Hand-over after the visit to a maker of moulded composite model gliders.

They want a thin wing servo: it lies on its side inside the wing and moves an aileron or flap through an arm and pushrod. Wings get thinner each season, and the servos they buy no longer fit. They need 5,000 a year, in batches, for new gliders and as spares. Their customers are competition pilots, so this is a premium product; precision sells, but they will compare offers.

**Performance at 7.4 V**
- 0.69 N·m peak, with the pushrod 10 mm from the shaft; 2 kg held steadily at that radius (0.2 N·m).
- 60° in 0.07 s, unloaded.
- ±60° for pulses of 900 to 2,100 µs. It must never turn past 90° either way, or the arm hits the wing skin.
- Free play at the arm under 1°. Flutter is their main complaint.
- Position need only be held while powered.

**Fit**
- Wing pocket 47 × 48 × 11 mm, output shaft included, arm excluded. Mass under 30 g.
- The moulded frame has 2 mm slots and three M3 screws: two 36.4 mm apart, the third midway between them and 33 mm from their line. The output axis is 8.8 mm off the middle, parallel to the 48 mm side.
- Existing arms: 21-tooth, 60° spline, nominal 5 mm, M2 centre screw.

**Supply**
- 6.0 to 7.4 V, at most 17 W.
- Three-way servo plug, 2.54 mm pitch, reaching a connector 150 mm away. People pull servos out by the lead: it must stand 50 N.

**Surroundings**
- Closed, dry bay without airflow, up to 60 °C in the sun. No water protection asked.
- Their workshop wants to replace stripped drive parts.

Our shop does turning, milling, grinding, gear cutting from module 0.3 up, heat treatment and assembly. Regular suppliers cover plastic and rubber moulding, die casting, sintering, stamping, plating, springs, bearings, motors, cable sets and electronics.

# The design

**What the wing asks of the shaft**

1. **Load cases.** At peak the pushrod pulls 0.69 / 0.010 = 69 N. The steady case is 2 × 9.81 × 0.010 = 0.2 N·m. Speed is 60° in 0.07 s, or 143 rpm. The pushrod also bends the shaft, so the bearings count as much as the teeth.

**A motor in an 11 mm pocket**

2. **A 10 mm coreless motor.** A 12 mm can does not enter the pocket. An 8 mm can of equal length has 0.64 of the volume and would give roughly 3.3 mN·m, where about 4.5 is needed. The 10 × 20 motor gives 5.2 mN·m at stall and 31,200 rpm. It draws 2.3 A × 7.4 V = 17 W.

3. **A case that is open over the can.** Closed walls of 0.5 mm would make 11 mm, with no clearance in the pocket. I make the body 10 mm thick and let the 10.05 mm motor bore break through both broad faces. Windows 3 mm wide remove the feather edges and leave 0.2 mm of metal beside them. The price is a case without seals, which a dry bay allows.

**218 : 1 between the mounting screws**

4. **Five spur meshes.** 31,200 / 143 gives 218 : 1. Four equal meshes need 3.84 each: with 10-tooth pinions at module 0.3 the wheels would be 11.8 mm over the tips, thicker than the pocket. Five meshes (7:23, 8:28, 10:26, 10:26, 10:28) keep every wheel at or under 8.76 mm, inside a 9 mm gear room.

5. **Folded on two axes.** In a straight row the centres add up to 26.4 mm. With the motor and last wheel at the ends the row is about 36 mm long, and the M3 screws leave 33.4 mm. Folding the train back and forth brings motor and output to 15.6 mm apart, in a body 30.1 mm long.

6. **Torque.** The output needs 0.69 / 218 = 3.2 mN·m at the motor. After losses in lead and bridge 4.95 remains, so the train must reach 64%. Five greased meshes at about 93% each give 70%.

7. **Teeth.** The last mesh carries 0.69 / 0.0042 = 164 N. Face widths grow with the force, from 0.6 mm at the motor to 3.3 mm at the output. A 25° pressure angle and pinions shifted by +0.4 keep the small pinions from being undercut. Wheels and pinions are case-hardened 16MnCr5; only the motor pinion, at about 5 N, is brass.

8. **Pinions pressed into wheels.** Wheels lie 0.2 mm apart, so a hob cannot run out beside a wheel made in one piece with its pinion. The teeth of pinions 1 to 4 are turned down at one end and pressed into a matching broached hole, so torque passes through tooth shapes. Retaining compound fills the flanks.

9. **Pin and shaft.** Gears 1 and 3 turn on a hardened 100Cr6 pin, nominally 1 mm, held 3 mm deep in the lid and steadied in the deck. Pinion 4 is solid with its own 1.59 mm shaft in two phosphor bronze bushes. Gear 2 idles on that shaft.

**The pushrod's pull**

10. **Ball bearings on the output.** The lid holds two 5 × 8 × 2, one above the other, the deck a 2 × 6 × 2.5. Tooth force and pushrod together would put about 190 N on a single upper one at stall, against a static rating near 120 N. A 9 mm ring would reach 4.5 mm from the axis, and the upper bush starts at 4.45 mm. With the arm at 60° the pull doubles to 138 N, which its overhang would make 181 N at that bearing; the teeth add 56 N along it and 120 N across, 265 N in all. One 8 mm bearing would have a static safety of 120 / 265 = 0.45 where even a rare stall asks 0.5. So the lid has a neck, 9.4 mm wide and 2 mm high, that makes room for a matched pair, and the shaft grows with it, to 44.8 mm of the pocket's 48. The pair's middle lies 1 mm higher: the pushrod brings 189 N there, the teeth 51 N along it and 110 N across, 264 N in all. That gives 240 / 264 = 0.91 if they share the load evenly; at 0.2 N·m, with the arm square to the pushrod, the pair sees 53 N.

11. **A hard stop under the wheel.** A 1.5 mm coiled pin at 2.5 mm radius runs in a track on the deck and stops the shaft at ±80°. At 0.69 N·m it takes 0.69 / 0.0025 = 276 N. Above the wheel the bearing leaves no room for it.

**Play and position**

12. **Tight where the arm feels it.** Backlash falls from 0.048 mm at the bonded motor to 0.016 mm at the output. That last mesh gives 0.016 / 4.2 = 0.22° at the arm.

13. **A potentiometer on the output's tail.** A motor encoder would not know the arm's position at power-up, nor see the train's play. The potentiometer's D hole is a push fit on a flat ground to 1.56 mm, so the sensor adds no lost motion.

**Case, board and lead**

14. **Three milled aluminium sections.** With only a lid and a cup, the deck would close off the motor and wiring. A separate middle section is open from both sides, so everything is soldered and calibrated before closing. Glass-filled plastic is far less stiff in the 0.5 mm walls beside the gears, and carries motor heat poorly. At this volume 6061-T6 from bar needs no casting tool, and the bearing seats need machining anyway.

15. **Fixing.** Lugs 1.8 mm thick enter the frame's slots. Their 3.2 mm wide holes are elongated, along the shaft at the sides and across it at the foot, which takes up the frame's tolerance on the 33 mm and on the third screw's place midway; the 36.4 mm may be off by 0.2 mm.

16. **Electronics.** An 11.6 × 14.2 mm board stands beside the motor, under the potentiometer. Its bridge is good for 5 A. PET film insulates it from the case.

17. **Lead.** The 180 mm, 26 AWG lead leaves through a rubber grommet keyed in the case. About 30 mm² of glue at 2 MPa holds 60 N off the solder joints.

**Making**

- Case sections: milled, tumbled, anodised, with cavities open to the seams.
- Output gear: turned, hobbed, spline generated, case-hardened below the spline, ground, nickel-plated.
- Wheels: turned, broached, hobbed, hardened, ground flat.
- Pinions 1 to 3: turned, bores sized before hardening, hobbed, hardened, ground on seat and ends. Pinion 4 is also ground on its journals.
- Motor pinion: turned, broached, hobbed. Gear pin: turned, hardened, ground. Bushes: turned, bores sized.
- Grommet moulded; film die-cut and creased; board etched and assembled.
- Bought: motor, potentiometer, bearings, stop pin, shims, lead and plug, and four M1.6 × 20 stainless screws, which engage 3.1 mm.

**Assembly**

1. Press pinions into wheels and the stop pin into the output gear. Press the motor pinion on with the shaft's rear end backed.
2. Press bearings, bushes and gear pin into lid and deck; size the bushes again.
3. With the lid upside down, fit the output gear, gears 4, 3 and 2, a shim, gear 1 and a shim, greasing each gear.
4. Lower the deck; its tower guides it.
5. Push on and bond the potentiometer; bond motor, board and grommet. Solder, glue the lead, calibrate.
6. Slide on the lined cup and tighten four screws crosswise.

For service the screws come out and the cup slides off. With the output shaft held by an arm, the deck is pulled away, which draws the potentiometer off the tail and leaves the gears standing in the lid. Motor, potentiometer and board are bonded to the deck and are replaced with it.

**Check against the brief**

- Peak 0.69 N·m: **missed in a hot bay**. Motor and train reach it by calculation when cool (0.75 N·m); in a 60 °C bay the winding's resistance is some 14% higher, which leaves about 0.66 N·m. The upper bearings carry the peak by calculation, 264 N on about 240 with the arm at 60°, a static safety of 0.91 where 0.5 is asked; how evenly they share it is to be tested. Estimated flank pressure of 2,060 MPa and gear-pin stress of 1,100 to 2,000 MPa leave little margin and are to be tested. Flanks endure only some 1,500 MPa for long, so we must ask how many full-load strokes a servo sees, and work out the life of teeth and pin.
- Steady 0.2 N·m: bearings met, 53 N on 240 with the arm square and 77 N at 60°. The powered motor holds the position, as asked. The motor takes about 0.6 A and makes 1.1 W of heat; its temperature in a 60 °C bay is to be tested.
- Speed: narrowly missed. 31,200 / 218 = 143 rpm would just reach it, but leaves nothing for friction and starting. The motor needs a faster winding of lower resistance, and the controller must limit its stall current to keep within 17 W; the speed to order has to be worked out from the train's friction. In a 60 °C bay such a motor gives about 4.7 mN·m (5.2 / √1.14, less the losses in lead and bridge), and 4.7 × 218 × 0.70 = 0.72 N·m: only 4% over the peak, on an estimated efficiency, so not yet shown.
- Travel: ±60° lies inside the stops; that 900 to 2,100 µs give it depends on the controller's program and must be checked at calibration. Stop before 90°: met, at 80°; a blow at full speed is to be tested.
- Play under 1°: to be tested. I estimate 0.9°, and the small bores, sized before hardening, need gauging on the first batch.
- Pocket: met, 42 × 44.8 mm in 47 × 48, and at most 10.05 mm over the can in 11.
- Mass: about 29 g by calculation (case 11.9, motor 7.5, gears 4.4, screws 1.4, the rest 3.6), only 4% under 30, so not yet sure; weigh the first units, with the new motor.
- Frame, spline and plug: met. Lugs of 1.8 mm in 2 mm slots, holes at 36.4 and 33 mm, axis 8.8 mm off the middle; 21 teeth of 60° on 4.97 mm, M2 screw; three ways at 2.54 mm.
- Supply: not yet shown. Stall takes 17 W at 7.4 V, but a reversal at full speed nearly twice that, until the controller has its current limit. Lead length: met, 180 mm for 150.
- 50 N pull: to be tested; 60 N estimated.
- Replaceable drive parts: met, one by one for the output gear and the four double gears; missed for the motor pinion. It goes with the bonded motor, so we sell the deck as a spare, calibrated and complete with motor, potentiometer, board and lead, and with shims to set the gears' end float anew. That is dear for one brass pinion, so this stays open: the motor needs a fixing that comes apart, or the buyer must agree to the deck as a spare, which we have yet to ask.
- 5,000 a year: the processes suit batches. Price: not costed; that has to be done before we make an offer.

The model that follows still has the slower motor. We can't release the servo until the motor's fixing is settled with the buyer and the motor is changed, and tried together with the bearings at full load, with the arm at 60° and in a 60 °C bay.

design.py (build123d, millimetres) builds the pieces and their assembly, and ends with product, the parts list, where each made piece names the folder of its shop programs. Its other words: bodies: what moves as one, the first standing still; joins: how the copies of a body hold; joints: a tree, each at 0 in the pose drawn; couples: gears, screws, belts and cables; cables: drawn only; order: each copy with the way it comes from, and how far; show: about six seconds of the product at work; stands: false if it is held, hung or bolted down; mounted: what a wall, door or bench holds; part_of: the larger machine; yearly: how many are made in a year; spec: the ratings, loads, sizes and flows of such a product; drives: what moves each axis; tools: tool points with their payload. Part 1 of 2:

FILE: design.py
"""Thin wing servo, 10 mm: coreless motor, five spur meshes, three ball bearings and a three-part aluminium case."""

from math import acos, cos, degrees, pi, radians, sin, tan

from build123d import *


# Case, outside
BODY_L, BODY_T, CORNER_R, EDGE_BREAK = 30.1, 10, 1, 0.15
BOTTOM_H, MIDDLE_H, TOP_H = 15.7, 7.9, 10
LUG_T, LUG_HOLE_W = 1.8, 3.2
LUG_SPAN, LUG_H, LUG_R, LUG_ROOT_R = 42, 7.8, 1, 0.3
LUG_HOLE_L, LUG_HOLE_PITCH = 6.2, 36.4
FOOT_W, FOOT_H, FOOT_R = 9.6, 5.8, 0.5
FOOT_HOLE_L, FOOT_HOLE_DROP = 6.5, 3.3
WINDOW_W, WINDOW_SILL, DECK_T = 3, 1.6, 1
RECESS_W, RECESS_R, RECESS_DEPTH = 3, 1.6, 1
SPLINE_HOLE_D = 5.2
NECK_D, NECK_H = 9.4, 2  # on the lid, round the second upper bearing
BASE_Z = FOOT_H
SEAM_Z = BASE_Z + BOTTOM_H
DECK_Z = SEAM_Z + MIDDLE_H
TOP_Z = DECK_Z + TOP_H
NECK_Z = TOP_Z + NECK_H

# Case screws
SCREW_PITCH_X, SCREW_PITCH_Y, SCREW_HEAD_D, SCREW_HEAD_H = 27.3, 7.2, 2.8, 1.1
SCREW_D, SCREW_LEAD, SCREW_L, SCREW_HOLE_D = 1.6, 0.35, 20, 1.7
SCREW_TAP_DEPTH, SCREW_DRILL_DEPTH = 4, 5.5
CROSS_W, CROSS_DEPTH, CROSS_ANGLE = 0.4, 0.8, 55

# Gear train: mesh 1 is the motor's, mesh 5 the output's; 218 : 1 in all
# Gears 1 and 3 turn on a pin, axis A; gear 4 is a shaft in two bushes, axis B, and gear 2 idles on it.
# At 0.69 N m the last mesh carries 164 N: 610 MPa in the root fillets, and 2,060 on the flanks at the pitch point.
# Teeth, bores, bushes and shims run in a synthetic grease with PTFE.
MODULE = 0.3
PRESSURE_ANGLE, SHIFT, BACKLASH = 25, 0.4, 0.008  # pinions are shifted out, wheels in; backlash for each pinion
WHEEL_BACKLASH = {1: 0.04, 2: 0.02, 3: 0.02, 4: 0.012, 5: BACKLASH}  # most beside the bonded motor, least at the output
ROOT_FILLET, TOPPING = 0.4 * MODULE, 0.08
PINION_TEETH = {1: 7, 2: 8, 3: 10, 4: 10, 5: 10}
WHEEL_TEETH = {1: 23, 2: 28, 3: 26, 4: 26, 5: 28}
FACE_W = {1: 0.6, 2: 0.6, 3: 0.9, 4: 1.5, 5: 3.3}
FIRST_LEVEL, LEVEL_GAP, END_FLOAT = -0.3, 0.2, 0.02  # float at each thrust face; at worst 0.12 stays between two wheels
LEVEL = {mesh: FIRST_LEVEL + sum(FACE_W[k] + LEVEL_GAP for k in range(1, mesh)) for mesh in FACE_W}  # over the deck
CENTRES = {mesh: MODULE * (PINION_TEETH[mesh] + WHEEL_TEETH[mesh]) / 2 for mesh in FACE_W}
OUTPUT_X = -8.8
AXIS_B_X = OUTPUT_X + CENTRES[5]
AXIS_A_X = AXIS_B_X + CENTRES[2]
MOTOR_X = AXIS_A_X + CENTRES[1]
GEAR_X = {0: MOTOR_X, 1: AXIS_A_X, 2: AXIS_B_X, 3: AXIS_A_X, 4: AXIS_B_X, 5: OUTPUT_X}  # 0 is the motor, 5 the output
TRAVEL, ARM_R = 60, 10

# Compound gears, their pin, bushes and shims
BORE_A, BORE_B, GEAR_PLAY = 1, 1.6, 0.01  # the play comes off pin and shaft; with the teeth's, 0.9 degrees at the output
BORE_CLOSURE = 0.01  # a pinion's bore is sized so much over, since its wheel squeezes it
GEAR_BORE = {1: BORE_A + BORE_CLOSURE, 2: BORE_B + BORE_CLOSURE, 3: BORE_A + BORE_CLOSURE}
HUB_H, HUB_RELIEF, LEAD_IN, SHOULDER_R = 0.1, 0.15, 0.1, 0.1
SEAT_GRIP, FLANK_PLAY = 0.01, 0.004  # a wheel grips only the ground tips of its pinion's seat; retaining compound fills the flanks
PIN_SHANK_D, PIN_SHANK_L, PIN_COLLAR_D, PIN_COLLAR_H, PIN_END_ROOM = 2, 3, 2.8, 0.3, 0.05
BUSH_D, BUSH_L, BUSH_END_ROOM = 2.5, 2, 0.1  # each bush is shut in between its seat's floor and the gears
CASE_GRIP = 0.015  # of pin and bushes, which go in with retaining compound; more would bulge the wall to the upper bearing
SHIM_T, SHIM_PLAY, SHIM_A_D, SHIM_B_D = 0.1, 0.05, 2, 2.5  # picked in steps of 0.02, to set each stack's end float
MOTOR_PINION_L, MOTOR_PINION_GRIP = 1.3, 0.01

# Ball bearings (bore, outside, width, inner ring's shoulder, outer ring's bore)
# At stall, with the arm at 60 degrees, the upper pair takes 264 N (static safety 0.91, if evenly shared) and the lower bearing 94 N (1.0).
UPPER_BEARING = (5, 8, 2, 5.8, 7.2)  # two MR85, the largest that leave a wall beside the upper bush
LOWER_BEARING = (2, 6, 2.5, 3.1, 4.9)  # MR62
JOURNAL_PLAY, HOUSING_GRIP = 0.005, 0.01  # g5, so that the output gear slides in by hand, and N7
RUNNING_PLAY, UNIT_PLAY = 0.02, 0.03  # inside the bearings, the motor and the potentiometer

# Output gear: servo spline, 21 teeth of 60 degrees, its tips ground so that the upper bearings pass them
SPLINE_TEETH, SPLINE_D, SPLINE_ROOT_D, SPLINE_ANGLE, SPLINE_ROOT_W = 21, 4.97, 4.5, 60, 0.2
SPLINE_OUT, SPLINE_NOSE_R = 3.4, 0.6
RUN_OUT_D, RUN_OUT_W, RUN_OUT_SINK = 4.4, 0.5, 0.1  # groove at the spline's foot, inside the lid's roof
ARM_SCREW_D, ARM_SCREW_LEAD, ARM_MOUTH_D = 2, 0.4, 2.2
ARM_TAP_DEPTH, ARM_DRILL_DEPTH = 4.2, 5.4
COLLAR_D, SHANK_D, TAIL_D, TAIL_L, TAIL_FLAT_L = 5.7, 2.4, LOWER_BEARING[0], 10.5, 3.1
TAIL_FLAT, TAIL_GRIP = 1.56, 0.015  # ground to a push fit in the potentiometer's D hole

# Hard stop: a pin under the output wheel, in a track on the deck's tower
STOP_ANGLE, STOP_R, STOP_PIN_D, STOP_PIN_L, STOP_PIN_SINK = 80, 2.5, 1.5, 4, 2.4
STOP_PIN_WALL, STOP_PIN_GRIP = 0.35, 0.03
TRACK_W, TRACK_DEPTH, TRACK_EYE_D = 2, 1.6, 3.9  # the track clears the coiled pin's free end, which springs open

# Gear room in the top case
ROOM_R, CEILING = 4.5, LEVEL[5] + FACE_W[5] + HUB_H
BOSS_D, BOSS_Z, PIN_REAM_DEPTH, PIN_DRILL_D, PIN_DRILL_DEPTH = 3.6, 5.5, 3.2, 1.8, 3.8
LOFT_R, LOFT_L, ROOF_T = 3.4, 0.6, 0.6  # the loft keeps clear of the screw heads' recesses
RING_RELIEF, MOUTH = 0.1, 0.2
PIN_SHOULDER = BOSS_Z - PIN_COLLAR_H  # over the deck
JOURNAL_Z, OUTPUT_TOP = CEILING - LEVEL[5], TOP_H + NECK_H + SPLINE_OUT - LEVEL[5]  # on the output gear
SPLINE_Z = TOP_H + NECK_H - RUN_OUT_SINK - LEVEL[5]

# Middle case, heights over the deck
TOWER_H, TOWER_L, TOWER_CLEAR_R = LEVEL[5] - LEVEL_GAP, 3.1, 4.6
SPIGOT_X, SPIGOT_H, SPIGOT_PLAY = 9, 1, 0.03
WELL_R, WELL_FLOOR = 3.9, LEVEL[1] - END_FLOAT - SHIM_T  # room in the deck for the first wheel
BUSH_TOP = LEVEL[2] - END_FLOAT - SHIM_T
PINION_HOLE_D, SHANK_HOLE_D, LEDGE_T = 3.4, 2.8, 0.6
TONGUE_H, POT_PILOT_H = 0.6, 0.5
POT_SEAT = -LEDGE_T - LOWER_BEARING[2] - POT_PILOT_H
SHANK_L = LEVEL[5] + LEDGE_T - 2 * END_FLOAT
SLOT_L, SLOT_W, SLOT_DEPTH = 3.8, 1.5, 4.5  # for the board's tab

# Bottom case
MOTOR_BORE_D, HUB_RECESS_D = 10.05, 7.6
BAY_X, BAY_L, BAY_W, BAY_R, BAY_MOUTH, FLOOR_T = -5.5, 12.2, 8.6, 1.6, 0.3, 0.9
WIRE_WAY_W = 5
END_POCKET_X, END_POCKET_L, END_POCKET_W = 12, 4.6, 4
NOTCH_W, NOTCH_DEPTH = 2.7, 5.6
KEYWAY_X, KEYWAY_W, KEYWAY_L = -13.6, 1.6, 4.4

# Motor; its brush cap ends 0.3 over the floor of the bore, so that the case screws can't clamp it
MOTOR_D, MOTOR_CAN_L, MOTOR_CAP_L, MOTOR_RIM_R = 10, 20.2, 0.5, 0.4
MOTOR_SHAFT_D, MOTOR_SHAFT_L, MOTOR_SHAFT_FLAT, MOTOR_BOSS_D, MOTOR_BOSS_H = 1, 1.9, 0.92, 2.4, 0.5
MOTOR_WALL, MAGNET_D, MAGNET_L, CUP_D, CUP_WALL, CUP_L = 0.6, 6.8, 15, 8.4, 0.6, 16
MOTOR_CAP_FLAT, MOTOR_LEAD_PITCH, MOTOR_HUB_D, MOTOR_HUB_H = 3.8, 1.2, 7, 0.5
MOTOR_Z = DECK_Z - DECK_T

# Potentiometer
POT_W, POT_TONGUE, POT_H, POT_PLAY = 7.5, 5, 3, 0.05
POT_HUB_D, POT_WIPER_D, POT_WIPER_T = 3.2, 6, 1
POT_TAG_X, POT_TAG_Y, POT_TAG_W, POT_TAG_T, POT_TAG_L = 2.4, -2.6, 0.7, 0.3, 1.2

# Control board: its wire holes, from the middle of its lower edge
BOARD_W, BOARD_H, BOARD_T, BOARD_R, BOARD_LIFT, BOARD_Y = 11.6, 14.2, 1.2, 0.5, 1.4, 2.4
TAB_W, TAB_TOP = 3, BOTTOM_H + SLOT_DEPTH - BOARD_LIFT
SLOT_X = BAY_X + (BOARD_W - TAB_W) / 2
PAD_PITCH, PAD_HOLE_D = 1.6, 0.7
LEAD_PADS = [(-2.7, 11.2 + k * PAD_PITCH) for k in (1, 0, -1)]  # signal, plus, ground
POT_PADS = [(1.4 + k * PAD_PITCH, 12.8) for k in (-1, 0, 1)]  # ground, wiper, 3.3 V
MOTOR_PADS = [(3.8, 1.3), (1.9, 1.3)]
FILM_T, FILM_W, FILM_H, FILM_R = 0.1, 9, 14.3, 0.4

# Lead
CORE_D, MOTOR_WIRE_D, POT_WIRE_D, WIRE_SLACK = 1.1, 0.7, 0.5, 1.5
LEAD_Z = BASE_Z + BOARD_LIFT + LEAD_PADS[1][1]
GROMMET_NOSE, GROMMET_LEAD_IN = 0.4, 0.3
GROMMET_SLOT_W = 0.8  # the cores are squeezed and bonded in it with cyanoacrylate: 30 mm2 of glue take a pull of 60 N off the board
LEAD_BEND_R, COIL_R, COIL_Y, COIL_QUARTERS = 4, 8.5, 22, 11
PLUG_W, PLUG_L, PLUG_T, PLUG_PITCH = 7.9, 14.2, 2.6, 2.54  # hobby servo plug, 0.1 inch pitch
PLUG_KEY, PLUG_SOCKET, PLUG_LATCH = 0.6, 1, (4, 1.5)
PLUG_AT = (-5, 6.7, PLUG_W / 2)

FROM_BELOW = (Align.CENTER, Align.CENTER, Align.MIN)
FROM_ABOVE = (Align.CENTER, Align.CENTER, Align.MAX)


def polar(radius, angle):
    return radius * cos(radians(angle)), radius * sin(radians(angle))


def root_d(teeth, shift):
    return MODULE * (teeth + 2 * shift - 2.5)


def wheel_d(mesh):
    return MODULE * (WHEEL_TEETH[mesh] - 2 * SHIFT + 2)


def pinion_d(mesh):
    """Pinions are turned under their full tip circle, which keeps a land on each tooth."""
    return MODULE * (PINION_TEETH[mesh] + 2 * SHIFT + 2) - TOPPING


def seat_d(gear):
    """Where it carries its wheel, a pinion's teeth are turned down to this."""
    return MODULE * (PINION_TEETH[gear + 1] + 1)


def pilot_d(gear):
    return MODULE * (PINION_TEETH[gear + 1] - 1)


def hub_d(gear):
    """A thrust hub that clears the wheel which this gear's pinion drives."""
    return root_d(PINION_TEETH[gear + 1], SHIFT) - HUB_RELIEF


def pinion_top(gear):
    """The end of a pinion's teeth, over the underside of its wheel."""
    over = {1: LEVEL_GAP - HUB_H - END_FLOAT, 2: LEVEL_GAP - HUB_H - END_FLOAT, 3: HUB_H, 4: 0}[gear]
    return LEVEL[gear + 1] + FACE_W[gear + 1] + over - LEVEL[gear]


def thrust_top(gear):
    """A gear's upper thrust face, over the underside of its wheel: gear 3 reaches the pin's collar, gear 4 the upper bush."""
    return pinion_top(gear) if gear < 3 else {3: PIN_SHOULDER, 4: CEILING}[gear] - END_FLOAT - LEVEL[gear]


def journal_ends():
    """The two ends of the fourth pinion's shaft, from the underside of its wheel."""
    return BUSH_TOP - BUSH_L + BUSH_END_ROOM - LEVEL[4], CEILING + BUSH_L - BUSH_END_ROOM - LEVEL[4]


def flank(teeth, shift, inner_d, outer_d, thinning):
    """Radius and half angle of an involute tooth, from foot to tip."""
    pressure = radians(PRESSURE_ANGLE)
    base_r = MODULE * teeth / 2 * cos(pressure)
    at_base = (pi / 2 + 2 * shift * tan(pressure) - thinning / MODULE) / teeth + tan(pressure) - pressure
    radii = [(inner_d + (outer_d - inner_d) * k / 6) / 2 for k in range(7)]
    rolls = [acos(min(1, base_r / radius)) for radius in radii]
    return [(radius, degrees(at_base - tan(roll) + roll)) for radius, roll in zip(radii, rolls)]


def toothed(teeth, shift, inner_d, outer_d, thinning=BACKLASH, root_fillet=ROOT_FILLET):
    """The outline of a spur gear, with a tooth on +x and a full round in each root."""
    points = flank(teeth, shift, inner_d + 2 * root_fillet, outer_d, thinning)
    pitch = 360 / teeth
    with BuildSketch() as outline:
        with BuildLine():
            for middle in (k * pitch for k in range(teeth)):
                rising = Spline([polar(radius, middle - half) for radius, half in points])
                falling = Spline([polar(radius, middle + half) for radius, half in reversed(points)])
                ThreePointArc(rising @ 1, polar(outer_d / 2, middle), falling @ 0)
                ThreePointArc(falling @ 1, polar(inner_d / 2, middle + pitch / 2), polar(points[0][0], middle + pitch - points[0][1]))
        make_face()
    return outline.sketch


def wheel_outline(mesh):
    return toothed(WHEEL_TEETH[mesh], -SHIFT, root_d(WHEEL_TEETH[mesh], -SHIFT), wheel_d(mesh), WHEEL_BACKLASH[mesh])


def pinion_outline(mesh, tip_d):
    return toothed(PINION_TEETH[mesh], SHIFT, root_d(PINION_TEETH[mesh], SHIFT), tip_d)


def flatted(diameter, across):
    """A round with one flat, which faces +x."""
    with BuildSketch() as outline:
        Circle(diameter / 2)
        with Locations((across - diameter / 2, 0)):
            Rectangle(diameter, diameter, align=(Align.MIN, Align.CENTER), mode=Mode.SUBTRACT)
    return outline.sketch


def gear_room(inset=0):
    with BuildSketch() as room:
        SlotCenterToCenter(-2 * OUTPUT_X, 2 * (ROOM_R - inset))
    return room.sketch


def tower_outline():
    """Fits the output end of the gear room, and is hollowed for the second and fourth wheels."""
    with BuildSketch() as tower:
        add(gear_room(SPIGOT_PLAY))
        with Locations((OUTPUT_X + TOWER_L, 0)):
            Rectangle(BODY_L, BODY_T, align=(Align.MIN, Align.CENTER), mode=Mode.SUBTRACT)
        with Locations((AXIS_B_X, 0)):
            Circle(TOWER_CLEAR_R, mode=Mode.SUBTRACT)
    return tower.sketch


def spigot_outline():
    """Fits the motor end of the gear room."""
    with BuildSketch() as spigot:
        add(gear_room(SPIGOT_PLAY))
        with Locations((SPIGOT_X, 0)):
            Rectangle(BODY_L, BODY_T, align=(Align.MAX, Align.CENTER), mode=Mode.SUBTRACT)
    return spigot.sketch


def track_outline():
    """The stop pin meets its ends at STOP_ANGLE to either side."""
    reach = STOP_ANGLE - degrees((TRACK_W - STOP_PIN_D) / 2 / STOP_R)
    with BuildSketch() as track:
        with BuildLine(mode=Mode.PRIVATE) as way:
            CenterArc((OUTPUT_X, 0), STOP_R, 180 - reach, 2 * reach)
        SlotArc(way.edge(), TRACK_W)
    return track.sketch


def bay_outline(inset=0):
    with BuildSketch() as bay:
        with Locations((BAY_X, 0)):
            RectangleRounded(BAY_L - 2 * inset, BAY_W - 2 * inset, BAY_R - inset)
    return bay.sketch


def slot_outline():
    with BuildSketch() as slot:
        with Locations((SLOT_X, BOARD_Y)):
            SlotOverall(SLOT_L, SLOT_W)
    return slot.sketch


def keyway_outline(inset=0):
    with BuildSketch() as keyway:
        with Locations((KEYWAY_X, 0)):
            SlotOverall(KEYWAY_L - 2 * inset, KEYWAY_W - 2 * inset, rotation=90)
    return keyway.sketch


def end_pocket_outline(inset=0):
    with BuildSketch() as pocket:
        with Locations((END_POCKET_X, 0)):
            RectangleRounded(END_POCKET_L - 2 * inset, END_POCKET_W - 2 * inset, BAY_R - inset)
    return pocket.sketch


def pot_outline(play=0):
    with BuildSketch() as outline:
        Circle(POT_W / 2 + play)
        Rectangle(POT_TONGUE + play, POT_W + 2 * play, align=(Align.MIN, Align.CENTER))
        fillet(outline.vertices().group_by(Axis.X)[-1], BAY_R)
    return outline.sketch


def make_top_case():
    """Lid of the gear train, with the two side lugs. Origin: middle of its seam."""
    with BuildPart() as case:
        with BuildSketch():
            RectangleRounded(BODY_L, BODY_T, CORNER_R)
        extrude(amount=TOP_H)
        with BuildSketch(Plane.XY.offset(TOP_H)) as lugs:
            RectangleRounded(BODY_L, BODY_T, CORNER_R)
            Rectangle(LUG_SPAN, LUG_T)
            fillet([v for v in lugs.vertices() if abs(v.Y) < LUG_T and abs(v.X) < LUG_HOLE_PITCH / 2], LUG_ROOT_R)
        extrude(amount=-LUG_H)
        across = case.edges().filter_by(Axis.Y).group_by(Axis.X)
        fillet(across[0] + across[-1], LUG_R)
        with BuildSketch(Plane.XZ):
            with Locations((0, TOP_H - LUG_H / 2)), GridLocations(LUG_HOLE_PITCH, 0, 2, 1):
                SlotOverall(LUG_HOLE_L, LUG_HOLE_W, rotation=90)
        extrude(amount=LUG_T, both=True, mode=Mode.SUBTRACT)

        # A neck for the second upper bearing; screw heads lie in open corner recesses, which also cut into the neck
        with Locations((OUTPUT_X, 0, TOP_H)):
            Cylinder(NECK_D / 2, NECK_H, align=FROM_BELOW)
        with BuildSketch(Plane.XY.offset(TOP_H + NECK_H)):
            with GridLocations(BODY_L, BODY_T, 2, 2):
                RectangleRounded(2 * RECESS_W, 2 * RECESS_W, RECESS_R)
        extrude(amount=-NECK_H - RECESS_DEPTH, mode=Mode.SUBTRACT)
        along = case.edges().filter_by(Axis.X).group_by(Axis.Z)[-1].sort_by(Axis.Y)
        chamfer([along[0], along[-1]], EDGE_BREAK)
        with GridLocations(SCREW_PITCH_X, SCREW_PITCH_Y, 2, 2):
            Hole(SCREW_HOLE_D / 2)

        # Gear room, the boss that holds the gear pin, and a loft that saves weight
        extrude(gear_room(), CEILING, dir=(0, 0, 1), mode=Mode.SUBTRACT)
        with Locations((AXIS_A_X, 0, BOSS_Z)):
            Cylinder(BOSS_D / 2, CEILING - BOSS_Z, align=FROM_BELOW)
        with BuildSketch(Plane.XY.offset(CEILING)):
            with Locations((-OUTPUT_X, 0)):
                SlotCenterToCenter(LOFT_L, 2 * LOFT_R)
        extrude(amount=TOP_H - ROOF_T - CEILING, mode=Mode.SUBTRACT)

        # Seat of the two bearings, relieved over the inner ring, and the seats of the upper bush and the gear pin
        _, outside, width, _, ring_bore = UPPER_BEARING
        with Locations((OUTPUT_X, 0, CEILING)):
            Cylinder((outside - HOUSING_GRIP) / 2, 2 * width, align=FROM_BELOW, mode=Mode.SUBTRACT)
            Cone(outside / 2 + LEAD_IN, outside / 2 - LEAD_IN, 2 * LEAD_IN, align=FROM_BELOW, mode=Mode.SUBTRACT)
            Cylinder(ring_bore / 2, 2 * width + RING_RELIEF, align=FROM_BELOW, mode=Mode.SUBTRACT)
            Hole(SPLINE_HOLE_D / 2)
        with Locations(Location((AXIS_B_X, 0, CEILING), (180, 0, 0))):
            CounterSinkHole(BUSH_D / 2, BUSH_D / 2 + LEAD_IN, BUSH_L, 90)
        with Locations(Location((AXIS_A_X, 0, BOSS_Z), (180, 0, 0))):
            CounterSinkHole(PIN_SHANK_D / 2, PIN_SHANK_D / 2 + LEAD_IN, PIN_REAM_DEPTH, 90)
            Cylinder(PIN_DRILL_D / 2, PIN_DRILL_DEPTH, align=FROM_ABOVE, mode=Mode.SUBTRACT)
    return case.part


def make_middle_case():
    """Gear deck, with the motor, the potentiometer and the board under it. Origin: middle of its lower seam."""
    deck, pocket_h = Plane.XY.offset(MIDDLE_H), MIDDLE_H + POT_SEAT
    with BuildPart() as case:
        with BuildSketch():
            RectangleRounded(BODY_L, BODY_T, CORNER_R)
        extrude(amount=MIDDLE_H)

        # Spigot and tower locate the top case; the tower enters it before gear shaft and pin reach their seats
        for outline, height in ((spigot_outline(), SPIGOT_H), (tower_outline(), TOWER_H)):
            extrude(deck * outline, height, dir=(0, 0, 1))
            chamfer(case.edges().group_by(Axis.Z)[-1], MOUTH)

        # Track for the stop pin, and a well for the first wheel
        with BuildSketch(deck.offset(TOWER_H)):
            add(track_outline())
            with Locations((OUTPUT_X, 0)):
                Circle(TRACK_EYE_D / 2)
        extrude(amount=-TRACK_DEPTH, mode=Mode.SUBTRACT)
        with Locations((AXIS_A_X, 0, MIDDLE_H)):
            Cylinder(WELL_R, -WELL_FLOOR, align=FROM_ABOVE, mode=Mode.SUBTRACT)

        # Two tongues locate it on the bottom case
        extrude(keyway_outline(SPIGOT_PLAY) + end_pocket_outline(SPIGOT_PLAY), TONGUE_H, dir=(0, 0, -1))
        chamfer(case.edges().group_by(Axis.Z)[0], EDGE_BREAK)

        with BuildSketch(Plane.XY.offset(MIDDLE_H - DECK_T)):
            with Locations((MOTOR_X, 0)):
                Circle(MOTOR_BORE_D / 2)
                Rectangle(WINDOW_W, 2 * BODY_T)
        extrude(amount=-MIDDLE_H, mode=Mode.SUBTRACT)

        # Wire bay, the potentiometer's keyed pocket and the slot that holds the board
        extrude(bay_outline(), pocket_h - POT_H, dir=(0, 0, 1), mode=Mode.SUBTRACT)
        extrude(Pos(OUTPUT_X, 0) * pot_outline(POT_PLAY), pocket_h, dir=(0, 0, 1), mode=Mode.SUBTRACT)
        extrude(slot_outline(), SLOT_DEPTH, dir=(0, 0, 1), mode=Mode.SUBTRACT)

        # Bearing seat, open to the pocket and relieved over the inner ring
        _, outside, width, _, ring_bore = LOWER_BEARING
        with Locations((OUTPUT_X, 0, pocket_h)):
            Cylinder((outside - HOUSING_GRIP) / 2, POT_PILOT_H + width, align=FROM_BELOW, mode=Mode.SUBTRACT)
            Cone(outside / 2 + MOUTH, outside / 2 - MOUTH, 2 * MOUTH, align=FROM_BELOW, mode=Mode.SUBTRACT)
            Cylinder(ring_bore / 2, POT_PILOT_H + width + RING_RELIEF, align=FROM_BELOW, mode=Mode.SUBTRACT)
            Hole(SHANK_HOLE_D / 2)

        # Seat of the lower bush, a steady for the gear pin's tip, and ways for pinion and screws
        with Locations((AXIS_B_X, 0, MIDDLE_H)):
            CounterSinkHole(BUSH_D / 2, BUSH_D / 2 + LEAD_IN, BUSH_L - BUSH_TOP, 90)
        with Locations((AXIS_A_X, 0, MIDDLE_H + WELL_FLOOR)):
            CounterSinkHole(BORE_A / 2, BORE_A / 2 + LEAD_IN, DECK_T, 90)
        with Locations((MOTOR_X, 0)):
            Hole(PINION_HOLE_D / 2)
        with GridLocations(SCREW_PITCH_X, SCREW_PITCH_Y, 2, 2):
            Hole(SCREW_HOLE_D / 2)
    return case.part


def lead_notch():
    """Way out for the lead, crossed by a keyway that holds the grommet."""
    with BuildSketch() as notch:
        with Locations((-BODY_L / 2 - GROMMET_NOSE, 0)):
            Rectangle(BODY_L / 2 + GROMMET_NOSE + BAY_X - BAY_L / 2, NOTCH_W, align=(Align.MIN, Align.CENTER))
        add(keyway_outline())
    return notch.sketch


def make_bottom_case():
    """Cup for the motor and the board, with the bottom lug. Origin: middle of its base."""
    seam = Plane.XY.offset(BOTTOM_H)
    with BuildPart() as case:
        with BuildSketch():
            RectangleRounded(BODY_L, BODY_T, CORNER_R)
        extrude(amount=BOTTOM_H)
        chamfer(case.edges().group_by(Axis.Z)[0], EDGE_BREAK)
        with BuildSketch(Plane.XZ) as foot:
            Rectangle(FOOT_W, FOOT_H, align=(Align.CENTER, Align.MAX))
            fillet(foot.vertices().group_by(Axis.Y)[0], FOOT_R)
            with Locations((0, -FOOT_HOLE_DROP)):
                SlotOverall(FOOT_HOLE_L, LUG_HOLE_W, mode=Mode.SUBTRACT)
        extrude(amount=LUG_T / 2, both=True)

        with BuildSketch(seam):
            with Locations((MOTOR_X, 0)):
                Circle(MOTOR_BORE_D / 2)
                Rectangle(WINDOW_W, 2 * BODY_T)
            add(end_pocket_outline())
        extrude(amount=WINDOW_SILL - BOTTOM_H, mode=Mode.SUBTRACT)

        # Board bay and a recess for the motor's rear hub, with a way for the wires between them
        with BuildSketch(seam):
            add(bay_outline())
            with Locations((MOTOR_X, 0)):
                Circle(HUB_RECESS_D / 2)
            with Locations((BAY_X, 0)):
                Rectangle(MOTOR_X - BAY_X, WIRE_WAY_W, align=(Align.MIN, Align.CENTER))
        extrude(amount=FLOOR_T - BOTTOM_H, mode=Mode.SUBTRACT)

        # The lead's notch; lead-ins for board, grommet and tongues
        extrude(seam * lead_notch(), NOTCH_DEPTH, dir=(0, 0, -1), mode=Mode.SUBTRACT)
        for outline, size in ((bay_outline, BAY_MOUTH), (keyway_outline, MOUTH), (end_pocket_outline, MOUTH)):
            loft([seam * outline(-size), seam.offset(-size) * outline()], mode=Mode.SUBTRACT)

        # M1.6 for the case screws
        with Locations(seam), GridLocations(SCREW_PITCH_X, SCREW_PITCH_Y, 2, 2):
            CounterBoreHole((SCREW_D - SCREW_LEAD) / 2, SCREW_D / 2, SCREW_TAP_DEPTH, SCREW_DRILL_DEPTH)
    return case.part


def spline_grooves():
    depth = (SPLINE_D - SPLINE_ROOT_D) / 2
    mouth = SPLINE_ROOT_W + 2 * depth * tan(radians(SPLINE_ANGLE / 2 + 180 / SPLINE_TEETH))
    with BuildSketch() as grooves:
        with PolarLocations(SPLINE_ROOT_D / 2, SPLINE_TEETH):
            Polygon((0, -SPLINE_ROOT_W / 2), (depth, -mouth / 2), (depth, mouth / 2), (0, SPLINE_ROOT_W / 2), align=None)
    return grooves.sketch


def make_output_gear():
    """Spline, upper journal, last wheel and tail in one. Origin: underside of the wheel."""
    with BuildPart() as gear:
        with Locations((0, 0, SPLINE_Z)):
            Cylinder(SPLINE_D / 2, OUTPUT_TOP - SPLINE_Z, align=FROM_BELOW)
        fillet(gear.edges().sort_by(Axis.Z)[-1], SPLINE_NOSE_R)
        extrude(Plane.XY.offset(SPLINE_Z) * spline_grooves(), OUTPUT_TOP, dir=(0, 0, 1), mode=Mode.SUBTRACT)

        # Run-out groove, journal, collar and wheel
        Cylinder(RUN_OUT_D / 2, SPLINE_Z, align=FROM_BELOW)
        Cylinder((UPPER_BEARING[0] - JOURNAL_PLAY) / 2, SPLINE_Z - RUN_OUT_W, align=FROM_BELOW)
        Cylinder(COLLAR_D / 2, JOURNAL_Z, align=FROM_BELOW)
        extrude(wheel_outline(5), FACE_W[5], dir=(0, 0, 1))

        # The shank stands on the lower bearing; the tail runs in it and turns the potentiometer by a flat
        Cylinder(SHANK_D / 2, SHANK_L, align=FROM_ABOVE)
        Cylinder((TAIL_D - JOURNAL_PLAY) / 2, TAIL_L, align=FROM_ABOVE)
        chamfer(gear.edges().group_by(Axis.Z)[0], MOUTH)
        with Locations((TAIL_FLAT - TAIL_D / 2, 0, -TAIL_L)):
            Box(TAIL_D, TAIL_D, TAIL_FLAT_L, align=(Align.MIN, Align.CENTER, Align.MIN), mode=Mode.SUBTRACT)

        # Hole for the stop pin, opposite the teeth that work
        with Locations((-STOP_R, 0)):
            Cylinder(STOP_PIN_D / 2, STOP_PIN_SINK, align=FROM_BELOW, mode=Mode.SUBTRACT)

        with Locations((0, 0, OUTPUT_TOP)):
            CounterSinkHole(ARM_SCREW_D / 2, ARM_MOUTH_D / 2, ARM_TAP_DEPTH, 90)
            Hole((ARM_SCREW_D - ARM_SCREW_LEAD) / 2, ARM_DRILL_DEPTH)
    return gear.part


def wheel(gear):
    """The wheel of a compound gear, broached to its pinion's teeth. Origin: its underside"""
    with BuildPart() as part:
        extrude(wheel_outline(gear), FACE_W[gear], dir=(0, 0, 1))
        seat = toothed(PINION_TEETH[gear + 1], SHIFT, pilot_d(gear), seat_d(gear) - SEAT_GRIP, BACKLASH - FLANK_PLAY, 0)
        extrude(seat, FACE_W[gear], dir=(0, 0, 1), mode=Mode.SUBTRACT)
    return part.part


def pinion(gear):
    """The pinion of a compound gear: wheel seat, full teeth and thrust hubs. Origin: the underside of its wheel"""
    with BuildPart() as part:
        extrude(pinion_outline(gear + 1, pinion_d(gear + 1)), pinion_top(gear), dir=(0, 0, 1))
        with BuildSketch(Plane.XZ):
            seat_r, clear_r = seat_d(gear) / 2, pinion_d(gear + 1)
            Polygon((seat_r - LEAD_IN, 0), (clear_r, 0), (clear_r, FACE_W[gear]), (seat_r, FACE_W[gear]), (seat_r, LEAD_IN), align=None)
        revolve(axis=Axis.Z, mode=Mode.SUBTRACT)
        if gear > 2:  # it stands on the pinion two meshes before it
            Cylinder(hub_d(gear - 2) / 2, HUB_H, align=FROM_ABOVE)
            Cylinder(hub_d(gear) / 2, thrust_top(gear), align=FROM_BELOW)
        if gear in GEAR_BORE:
            Hole(GEAR_BORE[gear] / 2)
            with Locations((0, 0, thrust_top(gear))):
                CounterSinkHole(GEAR_BORE[gear] / 2, GEAR_BORE[gear] / 2 + LEAD_IN, FACE_W[gear], 90)
        else:  # the most loaded pinion is solid, and cut on its own shaft
            low, high = journal_ends()
            with Locations((0, 0, low)):
                Cylinder((BORE_B - GEAR_PLAY) / 2, high - low, align=FROM_BELOW)
            rims = part.edges().filter_by(GeomType.CIRCLE).filter_by(lambda edge: edge.is_closed and edge.radius < BORE_B / 2).sort_by(Axis.Z)
            fillet(rims[1:-1], SHOULDER_R)
            chamfer(part.edges().group_by(Axis.Z)[0] + part.edges().group_by(Axis.Z)[-1], LEAD_IN)
    return part.part


def make_wheel_1():
    return wheel(1)


def make_wheel_2():
    return wheel(2)


def make_wheel_3():
    return wheel(3)


def make_wheel_4():
    return wheel(4)


def make_pinion_1():
    return pinion(1)


def make_pinion_2():
    return pinion(2)


def make_pinion_3():
    return pinion(3)


def make_pinion_4():
    return pinion(4)


def make_motor_pinion():
    """Pressed onto the motor shaft's flat"""
    with BuildPart() as part:
        extrude(pinion_outline(1, pinion_d(1)), MOTOR_PINION_L, dir=(0, 0, 1))
        bore = flatted(MOTOR_SHAFT_D - MOTOR_PINION_GRIP, MOTOR_SHAFT_FLAT - MOTOR_PINION_GRIP)
        extrude(bore, MOTOR_PINION_L, dir=(0, 0, 1), mode=Mode.SUBTRACT)
    return part.part


def make_control_board():
    """Stands on edge, bonded by its tab in the middle case"""
    with BuildPart() as board:
        with BuildSketch() as outline:
            Rectangle(BOARD_W, BOARD_H, align=(Align.CENTER, Align.MIN))
            with Locations((BOARD_W / 2, 0)):
                Rectangle(TAB_W, TAB_TOP, align=(Align.MAX, Align.MIN))
            fillet(outline.vertices(), BOARD_R)
        extrude(amount=BOARD_T)
        with Locations(*LEAD_PADS, *POT_PADS, *MOTOR_PADS):
            Hole(PAD_HOLE_D / 2)
    return board.part


def make_insulating_film():
    """Self-adhesive liner round the board"""
    with BuildPart() as film:
        with BuildSketch(Plane.YZ) as section:
            Rectangle(BAY_W, FILM_H, align=(Align.CENTER, Align.MIN))
            with Locations((0, FILM_T)):
                Rectangle(BAY_W - 2 * FILM_T, FILM_H, align=(Align.CENTER, Align.MIN), mode=Mode.SUBTRACT)
            outside, inside = section.vertices().group_by(Axis.Y)[:2]
            fillet(inside, FILM_R)
            fillet(outside, FILM_R + FILM_T)
        extrude(amount=FILM_W / 2, both=True)
    return film.part


def make_grommet():
    """Bonded on the middle case's tongue; fills the lead's notch and grips the three cores. Origin: under its rib"""
    with BuildPart() as grommet:
        extrude(Pos(-KEYWAY_X, 0) * lead_notch(), NOTCH_DEPTH, dir=(0, 0, 1))
        chamfer(grommet.edges().group_by(Axis.Z)[0], GROMMET_LEAD_IN)
        with Locations((0, 0, NOTCH_DEPTH)):
            Box(KEYWAY_W, 2 * KEYWAY_L, TONGUE_H, align=FROM_ABOVE, mode=Mode.SUBTRACT)
        with BuildSketch(Plane.YZ):
            with Locations((0, LEAD_Z - SEAM_Z + NOTCH_DEPTH)):
                SlotOverall(3 * CORE_D, GROMMET_SLOT_W, rotation=90)
        extrude(amount=KEYWAY_L, both=True, mode=Mode.SUBTRACT)
    return grommet.part


def make_motor_can():
    """Origin: middle of its front face."""
    with BuildPart() as can:
        Cylinder(MOTOR_D / 2, MOTOR_CAN_L, align=FROM_ABOVE)
        fillet(can.edges().sort_by(Axis.Z)[-1], MOTOR_RIM_R)
        chamfer(can.edges().sort_by(Axis.Z)[0], LEAD_IN)
        with Locations((0, 0, -MOTOR_CAN_L)):
            Cylinder(MOTOR_D / 2 - LEAD_IN / 2, MOTOR_CAP_L, align=FROM_ABOVE)
        chamfer(can.edges().sort_by(Axis.Z)[0], MOUTH)
        with Locations((0, 0, -MOTOR_CAN_L - MOTOR_CAP_L)):
            Cylinder(MOTOR_HUB_D / 2, MOTOR_HUB_H, align=FROM_ABOVE)
        Cylinder(MOTOR_BOSS_D / 2, MOTOR_BOSS_H, align=FROM_BELOW)
        with Locations((0, 0, -MOTOR_WALL)):
            Cylinder(MOTOR_D / 2 - MOTOR_WALL, MOTOR_CAN_L - 2 * MOTOR_WALL, align=FROM_ABOVE, mode=Mode.SUBTRACT)
            Cylinder(MAGNET_D / 2, MAGNET_L, align=FROM_ABOVE)
        with Locations((0, 0, MOTOR_BOSS_H)):
            Hole(MOTOR_SHAFT_D / 2 + RUNNING_PLAY)

        # Two insulated leads leave a flat on the brush cap, inside the can's outline; the flat is turned toward the board
        with Locations((-MOTOR_CAP_FLAT, 0, -MOTOR_CAN_L)):
            Box(MOTOR_D, MOTOR_D, MOTOR_CAP_L, align=(Align.MAX, Align.CENTER, Align.MAX), mode=Mode.SUBTRACT)
    return can.part


def make_motor_rotor():
    """Shaft, copper cup and commutator; the shaft's rear end lies open in the brush cap. Origin as the can's"""
    cup_floor = -MOTOR_WALL - MAGNET_L - UNIT_PLAY
    with BuildPart() as rotor:
        with Locations((0, 0, cup_floor - 2 * CUP_WALL)):
            Cylinder(CUP_D / 2, CUP_L, align=FROM_BELOW)
        with Locations((0, 0, cup_floor)):
            Cylinder(CUP_D / 2 - CUP_WALL, CUP_L, align=FROM_BELOW, mode=Mode.SUBTRACT)
            Cylinder(MOTOR_BOSS_D / 2, MOTOR_CAN_L - MOTOR_WALL + cup_floor - UNIT_PLAY, align=FROM_ABOVE)
        with Locations((0, 0, -MOTOR_CAN_L - MOTOR_CAP_L)):
            Cylinder(MOTOR_SHAFT_D / 2, MOTOR_CAP_L + MOTOR_CAN_L + MOTOR_SHAFT_L - MOTOR_PINION_L, align=FROM_BELOW)
        extrude(Plane.XY.offset(MOTOR_SHAFT_L) * flatted(MOTOR_SHAFT_D, MOTOR_SHAFT_FLAT), MOTOR_PINION_L, dir=(0, 0, -1))
    return rotor.part


def make_potentiometer_body():
    """Its pilot centres in the bearing's seat and backs the outer ring. Origin: its seat under the deck"""
    with BuildPart() as body:
        extrude(pot_outline(), POT_H, dir=(0, 0, -1))
        Cylinder(LOWER_BEARING[1] / 2 - POT_PLAY / 2, POT_PILOT_H, align=FROM_BELOW)
        Cylinder(LOWER_BEARING[4] / 2, POT_PILOT_H, align=FROM_BELOW, mode=Mode.SUBTRACT)
        Hole(POT_HUB_D / 2 + UNIT_PLAY)
        with Locations((0, 0, -POT_H / 2)):
            Cylinder(POT_WIPER_D / 2 + LEAD_IN, POT_WIPER_T + 2 * UNIT_PLAY, mode=Mode.SUBTRACT)
        with Locations((POT_TAG_X, POT_TAG_Y, -POT_H)), GridLocations(PAD_PITCH, 0, 3, 1):
            Box(POT_TAG_W, POT_TAG_T, POT_TAG_L, align=FROM_ABOVE)
    return body.part


def make_potentiometer_rotor():
    """Wiper disc on a hollow hub, for a 2 mm shaft with a flat"""
    with BuildPart() as rotor:
        Cylinder(POT_HUB_D / 2, POT_H, align=FROM_ABOVE)
        with Locations((0, 0, -POT_H / 2)):
            Cylinder(POT_WIPER_D / 2, POT_WIPER_T)
        extrude(flatted(TAIL_D + UNIT_PLAY, TAIL_FLAT - TAIL_GRIP), POT_H, dir=(0, 0, -1), mode=Mode.SUBTRACT)
        chamfer(rotor.faces().sort_by(Axis.Z)[-1].inner_wires()[0].edges(), MOUTH)
    return rotor.part


def ring(bore, outside, width):
    with BuildPart() as part:
        Cylinder(outside / 2, width, align=FROM_BELOW)
        Hole(bore / 2)
    return part.part


def inner_ring(bore, outside, width, shoulder, ring_bore):
    with BuildPart() as part:
        Cylinder(shoulder / 2, width, align=FROM_BELOW)
        with Locations((0, 0, width / 2)):
            Torus((shoulder + ring_bore) / 4, (ring_bore - shoulder) / 4 + LEAD_IN)
        Hole(bore / 2)
    return part.part


def outer_ring(bore, outside, width, shoulder, ring_bore):
    with BuildPart() as part:
        Cylinder(outside / 2, width, align=FROM_BELOW)
        chamfer(part.edges().filter_by(GeomType.CIRCLE), LEAD_IN)
        Hole(ring_bore / 2)
        with Locations((0, 0, width / 2)):
            Torus((shoulder + ring_bore) / 4, (ring_bore - shoulder) / 4 + LEAD_IN + RUNNING_PLAY, mode=Mode.SUBTRACT)
    return part.part


def make_upper_inner_ring():
    return inner_ring(*UPPER_BEARING)


def make_upper_outer_ring():
    return outer_ring(*UPPER_BEARING)


def make_lower_inner_ring():
    return inner_ring(*LOWER_BEARING)


def make_lower_outer_ring():
    return outer_ring(*LOWER_BEARING)


def make_first_gear_pin():
    """Pressed into the lid's boss up to its collar; carries gears 1 and 3. Origin: the collar's thrust face"""
    with BuildPart() as pin:
        Cylinder(PIN_COLLAR_D / 2, PIN_COLLAR_H, align=FROM_BELOW)
        Cylinder((BORE_A - GEAR_PLAY) / 2, PIN_SHOULDER + DECK_T - PIN_END_ROOM, align=FROM_ABOVE)
        fillet(pin.edges().filter_by(GeomType.CIRCLE).sort_by(SortBy.RADIUS)[:2].sort_by(Axis.Z)[-1], SHOULDER_R)
        Cylinder((PIN_SHANK_D + CASE_GRIP) / 2, PIN_COLLAR_H + PIN_SHANK_L, align=FROM_BELOW)
        chamfer(pin.edges().group_by(Axis.Z)[0] + pin.edges().group_by(Axis.Z)[-1], LEAD_IN)
    return pin.part


def make_bush():
    """Carries an end of the fourth pinion's shaft; its bore is sized once more after pressing"""
    with BuildPart() as bush:
        Cylinder((BUSH_D + CASE_GRIP) / 2, BUSH_L, align=FROM_BELOW)
        chamfer(bush.edges().sort_by(Axis.Z)[0], LEAD_IN)
        with Locations((0, 0, BUSH_L)):
            CounterSinkHole(BORE_B / 2, BORE_B / 2 + LEAD_IN, BUSH_L, 90)
    return bush.part


def make_first_shim():
    return ring(BORE_A + SHIM_PLAY, SHIM_A_D, SHIM_T)


def make_second_shim():
    return ring(BORE_B + SHIM_PLAY, SHIM_B_D, SHIM_T)


def make_stop_pin():
    with BuildPart() as pin:
        Cylinder((STOP_PIN_D + STOP_PIN_GRIP) / 2, STOP_PIN_L, align=FROM_BELOW)
        chamfer(pin.edges().filter_by(GeomType.CIRCLE), LEAD_IN)
        Hole(STOP_PIN_D / 2 - STOP_PIN_WALL)
    return pin.part


def make_case_screw():
    """Small pan head with a cross recess, size 0."""
    with BuildPart() as screw:
        Cylinder(SCREW_HEAD_D / 2, SCREW_HEAD_H, align=FROM_BELOW)
        fillet(screw.edges().sort_by(Axis.Z)[-1], SCREW_HEAD_H / 2)
        Cylinder(SCREW_D / 2, SCREW_L, align=FROM_ABOVE)
        chamfer(screw.edges().sort_by(Axis.Z)[0], SCREW_LEAD / 2)
        for plane in (Plane.XZ, Plane.YZ):
            with BuildSketch(plane):
                with Locations((0, SCREW_HEAD_H)):
                    Trapezoid(SCREW_D, CROSS_DEPTH, CROSS_ANGLE, rotation=180, align=(Align.CENTER, Align.MIN))
            extrude(amount=CROSS_W / 2, both=True, mode=Mode.SUBTRACT)
    return screw.part


def make_plug():
    """Three crimped sockets in a housing that is keyed by two chamfers. Origin: middle of its wire end"""
    with BuildPart() as plug:
        Box(PLUG_L, PLUG_T, PLUG_W, align=(Align.MAX, Align.CENTER, Align.CENTER))
        chamfer(plug.edges().filter_by(Axis.X).group_by(Axis.Y)[0], PLUG_KEY)
        with BuildSketch(Plane.YZ.offset(-PLUG_L)):
            with GridLocations(0, PLUG_PITCH, 1, 3):
                Rectangle(PLUG_SOCKET, PLUG_SOCKET)
        extrude(amount=PLUG_L / 2, mode=Mode.SUBTRACT)
        with BuildSketch(Plane.XZ.offset(-PLUG_T / 2)):
            with Locations((-PLUG_L / 2, 0)), GridLocations(0, PLUG_PITCH, 1, 3):
                Rectangle(*PLUG_LATCH)
        extrude(amount=PLUG_KEY, mode=Mode.SUBTRACT)
    return plug.part


def gear_turn(gear):
    """The angle at which a gear's pinion has a tooth in a gap of the wheel that it drives."""
    if gear == 5:
        return 0
    mesh = gear + 1
    toward = 0 if GEAR_X[gear] > GEAR_X[mesh] else 180
    return toward + 180 - (180 - WHEEL_TEETH[mesh] * (toward - gear_turn(mesh))) / PINION_TEETH[mesh]


def gear_place(gear):
    return Location((GEAR_X[gear], 0, DECK_Z + LEVEL[gear]), (0, 0, gear_turn(gear)))

if __name__ == "__main__":
    rotor_place = Location((MOTOR_X, 0, MOTOR_Z), (0, 0, gear_turn(0)))
    pot_place = Location((OUTPUT_X, 0, DECK_Z + POT_SEAT))
    upper_place = Location((OUTPUT_X, 0, DECK_Z + CEILING))
    second_place = Location((OUTPUT_X, 0, DECK_Z + CEILING + UPPER_BEARING[2]))
    lower_place = Location((OUTPUT_X, 0, DECK_Z - LEDGE_T - LOWER_BEARING[2]))
    screw, bush = make_case_screw(), make_bush()
    inner, outer = make_upper_inner_ring(), make_upper_outer_ring()
    assembly = Compound(children=[
        Location((0, 0, BASE_Z)) * make_bottom_case(),  # Bottom case-1
        Location((0, 0, SEAM_Z)) * make_middle_case(),  # Middle case-1
        Location((0, 0, DECK_Z)) * make_top_case(),  # Top case-1
        *[Location((0, 0, TOP_Z - RECESS_DEPTH)) * place * screw for place in GridLocations(SCREW_PITCH_X, SCREW_PITCH_Y, 2, 2)],  # Case screw
        Location((MOTOR_X, 0, MOTOR_Z)) * make_motor_can(),  # Motor can-1
        rotor_place * make_motor_rotor(),  # Motor rotor-1
        rotor_place * Location((0, 0, MOTOR_SHAFT_L - MOTOR_PINION_L)) * make_motor_pinion(),  # Motor pinion-1
        Location((AXIS_A_X, 0, DECK_Z + PIN_SHOULDER)) * make_first_gear_pin(),  # First gear pin-1
        Location((AXIS_B_X, 0, DECK_Z + CEILING + BUSH_L), (180, 0, 0)) * bush,  # Bush-1
        Location((AXIS_B_X, 0, DECK_Z + BUSH_TOP - BUSH_L)) * bush,  # Bush-2
        Location((AXIS_A_X, 0, DECK_Z + WELL_FLOOR)) * make_first_shim(),  # First shim-1
        Location((AXIS_B_X, 0, DECK_Z + BUSH_TOP)) * make_second_shim(),  # Second shim-1
        gear_place(1) * make_wheel_1(),  # Wheel 1-1
        gear_place(1) * make_pinion_1(),  # Pinion 1-1
        gear_place(2) * make_wheel_2(),  # Wheel 2-1
        gear_place(2) * make_pinion_2(),  # Pinion 2-1
        gear_place(3) * make_wheel_3(),  # Wheel 3-1
        gear_place(3) * make_pinion_3(),  # Pinion 3-1
        gear_place(4) * make_wheel_4(),  # Wheel 4-1
        gear_place(4) * make_pinion_4(),  # Pinion 4-1
        gear_place(5) * make_output_gear(),  # Output gear-1
        gear_place(5) * Location((-STOP_R, 0, STOP_PIN_SINK - STOP_PIN_L)) * make_stop_pin(),  # Stop pin-1
        upper_place * inner,  # Upper inner ring-1
        second_place * inner,  # Upper inner ring-2
        upper_place * outer,  # Upper outer ring-1
        second_place * outer,  # Upper outer ring-2
        lower_place * make_lower_inner_ring(),  # Lower inner ring-1
        lower_place * make_lower_outer_ring(),  # Lower outer ring-1
        pot_place * make_potentiometer_body(),  # Potentiometer body-1
        pot_place * make_potentiometer_rotor(),  # Potentiometer rotor-1
        Location((BAY_X, BOARD_Y + BOARD_T / 2, BASE_Z + BOARD_LIFT), (90, 0, 0)) * make_control_board(),  # Control board-1
        Location((BAY_X, 0, BASE_Z + FLOOR_T)) * make_insulating_film(),  # Insulating film-1
        Location((KEYWAY_X, 0, SEAM_Z - NOTCH_DEPTH)) * make_grommet(),  # Grommet-1
        Location(PLUG_AT) * make_plug(),  # Plug-1
    ])


def on_board(pad):
    return [BAY_X + pad[0], BOARD_Y - BOARD_T / 2, BASE_Z + BOARD_LIFT + pad[1]]


def cable(diameter, colour, points):
    return {"d": diameter, "finish": f"{colour} plastic", "through": [["case", list(at), list(way)] for at, way in points]}


def lead_core(pad, side, colour):
    """One core of the 180 mm lead: board, grommet, a loose coil behind the case, plug."""
    exit_x, lift = -BODY_L / 2 - GROMMET_NOSE, Vector(0, 0, side * CORE_D)
    points = [(on_board(pad), (-0.5, -0.85, 0))]
    for x, y, way in ((BAY_X - BAY_L / 2, 0, (-1, 0, 0)), (exit_x, 0, (-1, 0, 0)), (exit_x - LEAD_BEND_R, LEAD_BEND_R, (0, 1, 0))):
        points.append((Vector(x, y, LEAD_Z) + lift, way))
    top = Vector(exit_x - LEAD_BEND_R + COIL_R, COIL_Y, LEAD_Z)
    slump = (Vector(PLUG_AT) + Vector(0, COIL_R) - top) / COIL_QUARTERS
    for k in range(COIL_QUARTERS):
        points.append((top + slump * k + Vector(polar(COIL_R, 180 - 90 * k)) + lift, Vector(polar(COIL_R * pi / 2, 90 - 90 * k)) + slump))
    points.append((Vector(PLUG_AT) + Vector(0, 0, side * PLUG_PITCH), (-1, 0, 0)))
    return cable(CORE_D, colour, points)


def motor_wire(pad, side, colour):
    """From the brush cap through the wire way, and in a slack bow to its pad."""
    start = Vector(MOTOR_X - MOTOR_CAP_FLAT, side * MOTOR_LEAD_PITCH / 2, MOTOR_Z - MOTOR_CAN_L - MOTOR_WIRE_D / 2)
    end = Vector(on_board(pad))
    bow = Vector(end.X + WIRE_SLACK, start.Y - WIRE_SLACK, end.Z)
    return cable(MOTOR_WIRE_D, colour, [(start, (-1, 0, 0)), (bow, (-1, 0, 0.1)), (end, (0, 1, 0))])


def pot_wire(pad, side, colour):
    """From a tag, in a slack bow to its pad."""
    start = Vector(OUTPUT_X + POT_TAG_X + side * PAD_PITCH, POT_TAG_Y, DECK_Z + POT_SEAT - POT_H - POT_TAG_L)
    end = Vector(on_board(pad))
    bow = Vector((start.X + end.X) / 2, (start.Y + end.Y) / 2, end.Z - WIRE_SLACK / 2)
    return cable(POT_WIRE_D, colour, [(start, (0, 0, -1)), (bow, (0.5, 1, 0)), (end, (0.3, 1, 0.4))])


def spindle(name, gear):
    return {"name": name, "type": "hinge", "on": "case", "moves": name, "at": [GEAR_X[gear], 0, DECK_Z + LEVEL[max(gear, 1)]], "axis": [0, 0, 1]}


CASE_ALLOY, GEAR_STEEL = "aluminium 6061-T6", "case-hardening steel 16MnCr5"
MOTOR = "coreless DC motor 10 x 20, 7.4 V, 31200 rpm, stall 5.2 mNm at 2.3 A, with leads, shaft end open at the rear"
POT = "servo potentiometer 5 kOhm, 7.5 mm, for a 2 mm D shaft"
TRAIN = ["motor", "gear 1", "gear 2", "gear 3", "gear 4", "output"]
PINIONS = ["Motor pinion-1", *(f"Pinion {gear}-1" for gear in range(1, 5))]
WHEELS = [*(f"Wheel {gear}-1" for gear in range(1, 5)), "Output gear-1"]
UP, DOWN = [0, 0, 1], [0, 0, -1]

product = {
    "name": "Thin wing servo",
    "yearly": 5000,
    "pieces": {
        "Bottom case": {"folder": "bottom_case", "material": CASE_ALLOY, "finish": "#16181f anodised aluminium"},
        "Middle case": {"folder": "middle_case", "material": CASE_ALLOY, "finish": "#0c7fd0 anodised aluminium"},
        "Top case": {"folder": "top_case", "material": CASE_ALLOY, "finish": "#16181f anodised aluminium"},
        "Output gear": {"folder": "output_gear", "material": GEAR_STEEL, "finish": "nickel"},
        "Motor pinion": {"folder": "motor_pinion", "material": "brass C360", "finish": "brass"},
        **{f"Wheel {gear}": {"folder": f"wheel_{gear}", "material": GEAR_STEEL, "finish": "steel"} for gear in range(1, 5)},
        **{f"Pinion {gear}": {"folder": f"pinion_{gear}", "material": GEAR_STEEL, "finish": "steel"} for gear in range(1, 5)},
        "First gear pin": {"folder": "first_gear_pin", "material": "bearing steel 100Cr6", "finish": "steel"},
        "Bush": {"folder": "bush", "material": "phosphor bronze", "finish": "bronze"},
        "Control board": {"folder": "control_board", "material": "FR4", "finish": "green plastic"},
        "Insulating film": {"folder": "insulating_film", "material": "PET", "finish": "#d08a20 plastic"},
        "Grommet": {"folder": "grommet", "material": "rubber NBR", "finish": "black rubber"},
        "Case screw": {"bought": "cross recess pan head screw M1.6 x 20, head 2.8 x 1.1, with locking patch", "material": "stainless steel 304", "finish": "nickel",
                       "threads": [{"male": True, "d": SCREW_D, "pitch": SCREW_LEAD, "from": [0, 0, 0], "to": [0, 0, -SCREW_L]}]},
        "Motor can": {"bought": MOTOR, "material": "steel", "finish": "nickel", "grams": 6.3},
        "Motor rotor": {"bought": MOTOR, "material": "steel", "finish": "copper", "grams": 1.2},
        "Potentiometer body": {"bought": POT, "material": "PBT-GF30", "finish": "black plastic", "grams": 0.35},
        "Potentiometer rotor": {"bought": POT, "material": "PBT-GF30", "finish": "white plastic", "grams": 0.05},
        **{f"Upper {half} ring": {"bought": "open ball bearing MR85, 5 x 8 x 2, in matched pairs", "material": "bearing steel 100Cr6", "finish": "steel", "grams": 0.14} for half in ("inner", "outer")},
        **{f"Lower {half} ring": {"bought": "open ball bearing MR62, 2 x 6 x 2.5", "material": "bearing steel 100Cr6", "finish": "steel", "grams": 0.15} for half in ("inner", "outer")},
        "Stop pin": {"bought": "coiled spring pin ISO 8748 1.5 x 4", "material": "spring steel", "finish": "blackened steel"},
        "First shim": {"bought": "graphite-filled thrust washer 1.05 x 2 x 0.1", "material": "PA6", "finish": "black plastic"},
        "Second shim": {"bought": "graphite-filled thrust washer 1.65 x 2.5 x 0.1", "material": "PA6", "finish": "black plastic"},
        "Plug": {"bought": "servo plug, 3 pins at 2.54, 3 A", "material": "PA6", "finish": "black plastic", "grams": 0.4},
    },
    "bodies": {
        "case": ["Bottom case-1", "Middle case-1", "Top case-1"],
        # The inner rings are slide fits that only friction takes round with the output
        "output": ["Output gear-1", "Stop pin-1", "Upper inner ring-1", "Upper inner ring-2", "Lower inner ring-1", "Potentiometer rotor-1"],
        **{f"gear {gear}": [f"Pinion {gear}-1", f"Wheel {gear}-1"] for gear in range(1, 5)},
        "motor": ["Motor rotor-1", "Motor pinion-1"],
    },
    "joins": [
        *[[f"Wheel {gear}-1", f"Pinion {gear}-1", "press"] for gear in range(1, 5)],
        ["Motor pinion-1", "Motor rotor-1", "press"],
        ["Stop pin-1", "Output gear-1", "press"],
        ["Potentiometer rotor-1", "Output gear-1", "press"],
        ["First gear pin-1", "Top case-1", "press"],
        ["Bush-1", "Top case-1", "press"],
        ["Bush-2", "Middle case-1", "press"],
        ["Upper outer ring-1", "Top case-1", "press"],
        ["Upper outer ring-2", "Top case-1", "press"],
        ["Lower outer ring-1", "Middle case-1", "press"],
        ["Motor can-1", "Middle case-1", "glue"],
        ["Potentiometer body-1", "Middle case-1", "glue"],
        ["Control board-1", "Middle case-1", "glue"],
        ["Grommet-1", "Middle case-1", "glue"],
        ["Insulating film-1", "Bottom case-1", "glue"],
    ],
    # The range is the controller's; the stop pin meets the ends of its track 20 degrees further on.
    # Gear 2 idles on the shaft of gear 4; its turn is counted from the case
    "joints": [{**spindle("output", 5), "range": [-TRAVEL, TRAVEL]}, *(spindle(TRAIN[gear], gear) for gear in (4, 3, 2, 1, 0))],
    "couples": [{"follows": TRAIN[mesh - 1], "drive": TRAIN[mesh], "ratio": -WHEEL_TEETH[mesh] / PINION_TEETH[mesh], "between": [PINIONS[mesh - 1], WHEELS[mesh - 1]]} for mesh in (5, 4, 3, 2, 1)],
    # At stall the lead and bridge leave the motor 4.95 mN m; x 218 needs 64% for 0.69 N m, and the greased train gives 70%.
    # 31,200 rpm / 218 gives 60 degrees in 0.07 s.
    "drives": [{"joint": "output", "by": ["Motor can-1", "Motor rotor-1"], "rated": 0.2, "peak": 0.69, "speed": 857, "brake": False}],
    # The load acts at the pushrod's hole in an arm, which is an accessory and is left off
    "tools": [{"on": "Output gear-1", "at": [OUTPUT_X, -ARM_R, NECK_Z + SPLINE_OUT], "payload_kg": 2}],
    # Supply: 6.0 to 7.4 V from the receiver, 2.3 A at stall, by the red and brown cores (26 AWG) and the 3 A plug to J1.
    # Logic: 3.3 V, 10 mA, from the regulator U2, for the controller U1 and the potentiometer.
    # Motor: from the MOSFET bridge Q1 to Q4 (5 A), which U1 pulses, by the red and blue wires from the pads M1.
    # Potentiometer: ground, wiper and 3.3 V by three wires from the pads RV1; the wiper goes to an analogue input of U1.
    # Command: pulses of 900 to 2,100 us by the orange core to a timer input of U1. There is no brake and no stop button.
    "cables": [
        *map(lead_core, LEAD_PADS, (1, 0, -1), ("orange", "red", "brown")),
        *map(motor_wire, MOTOR_PADS, (1, -1), ("red", "blue")),
        *map(pot_wire, POT_PADS, (-1, 0, 1), ("black", "white", "red")),
    ],
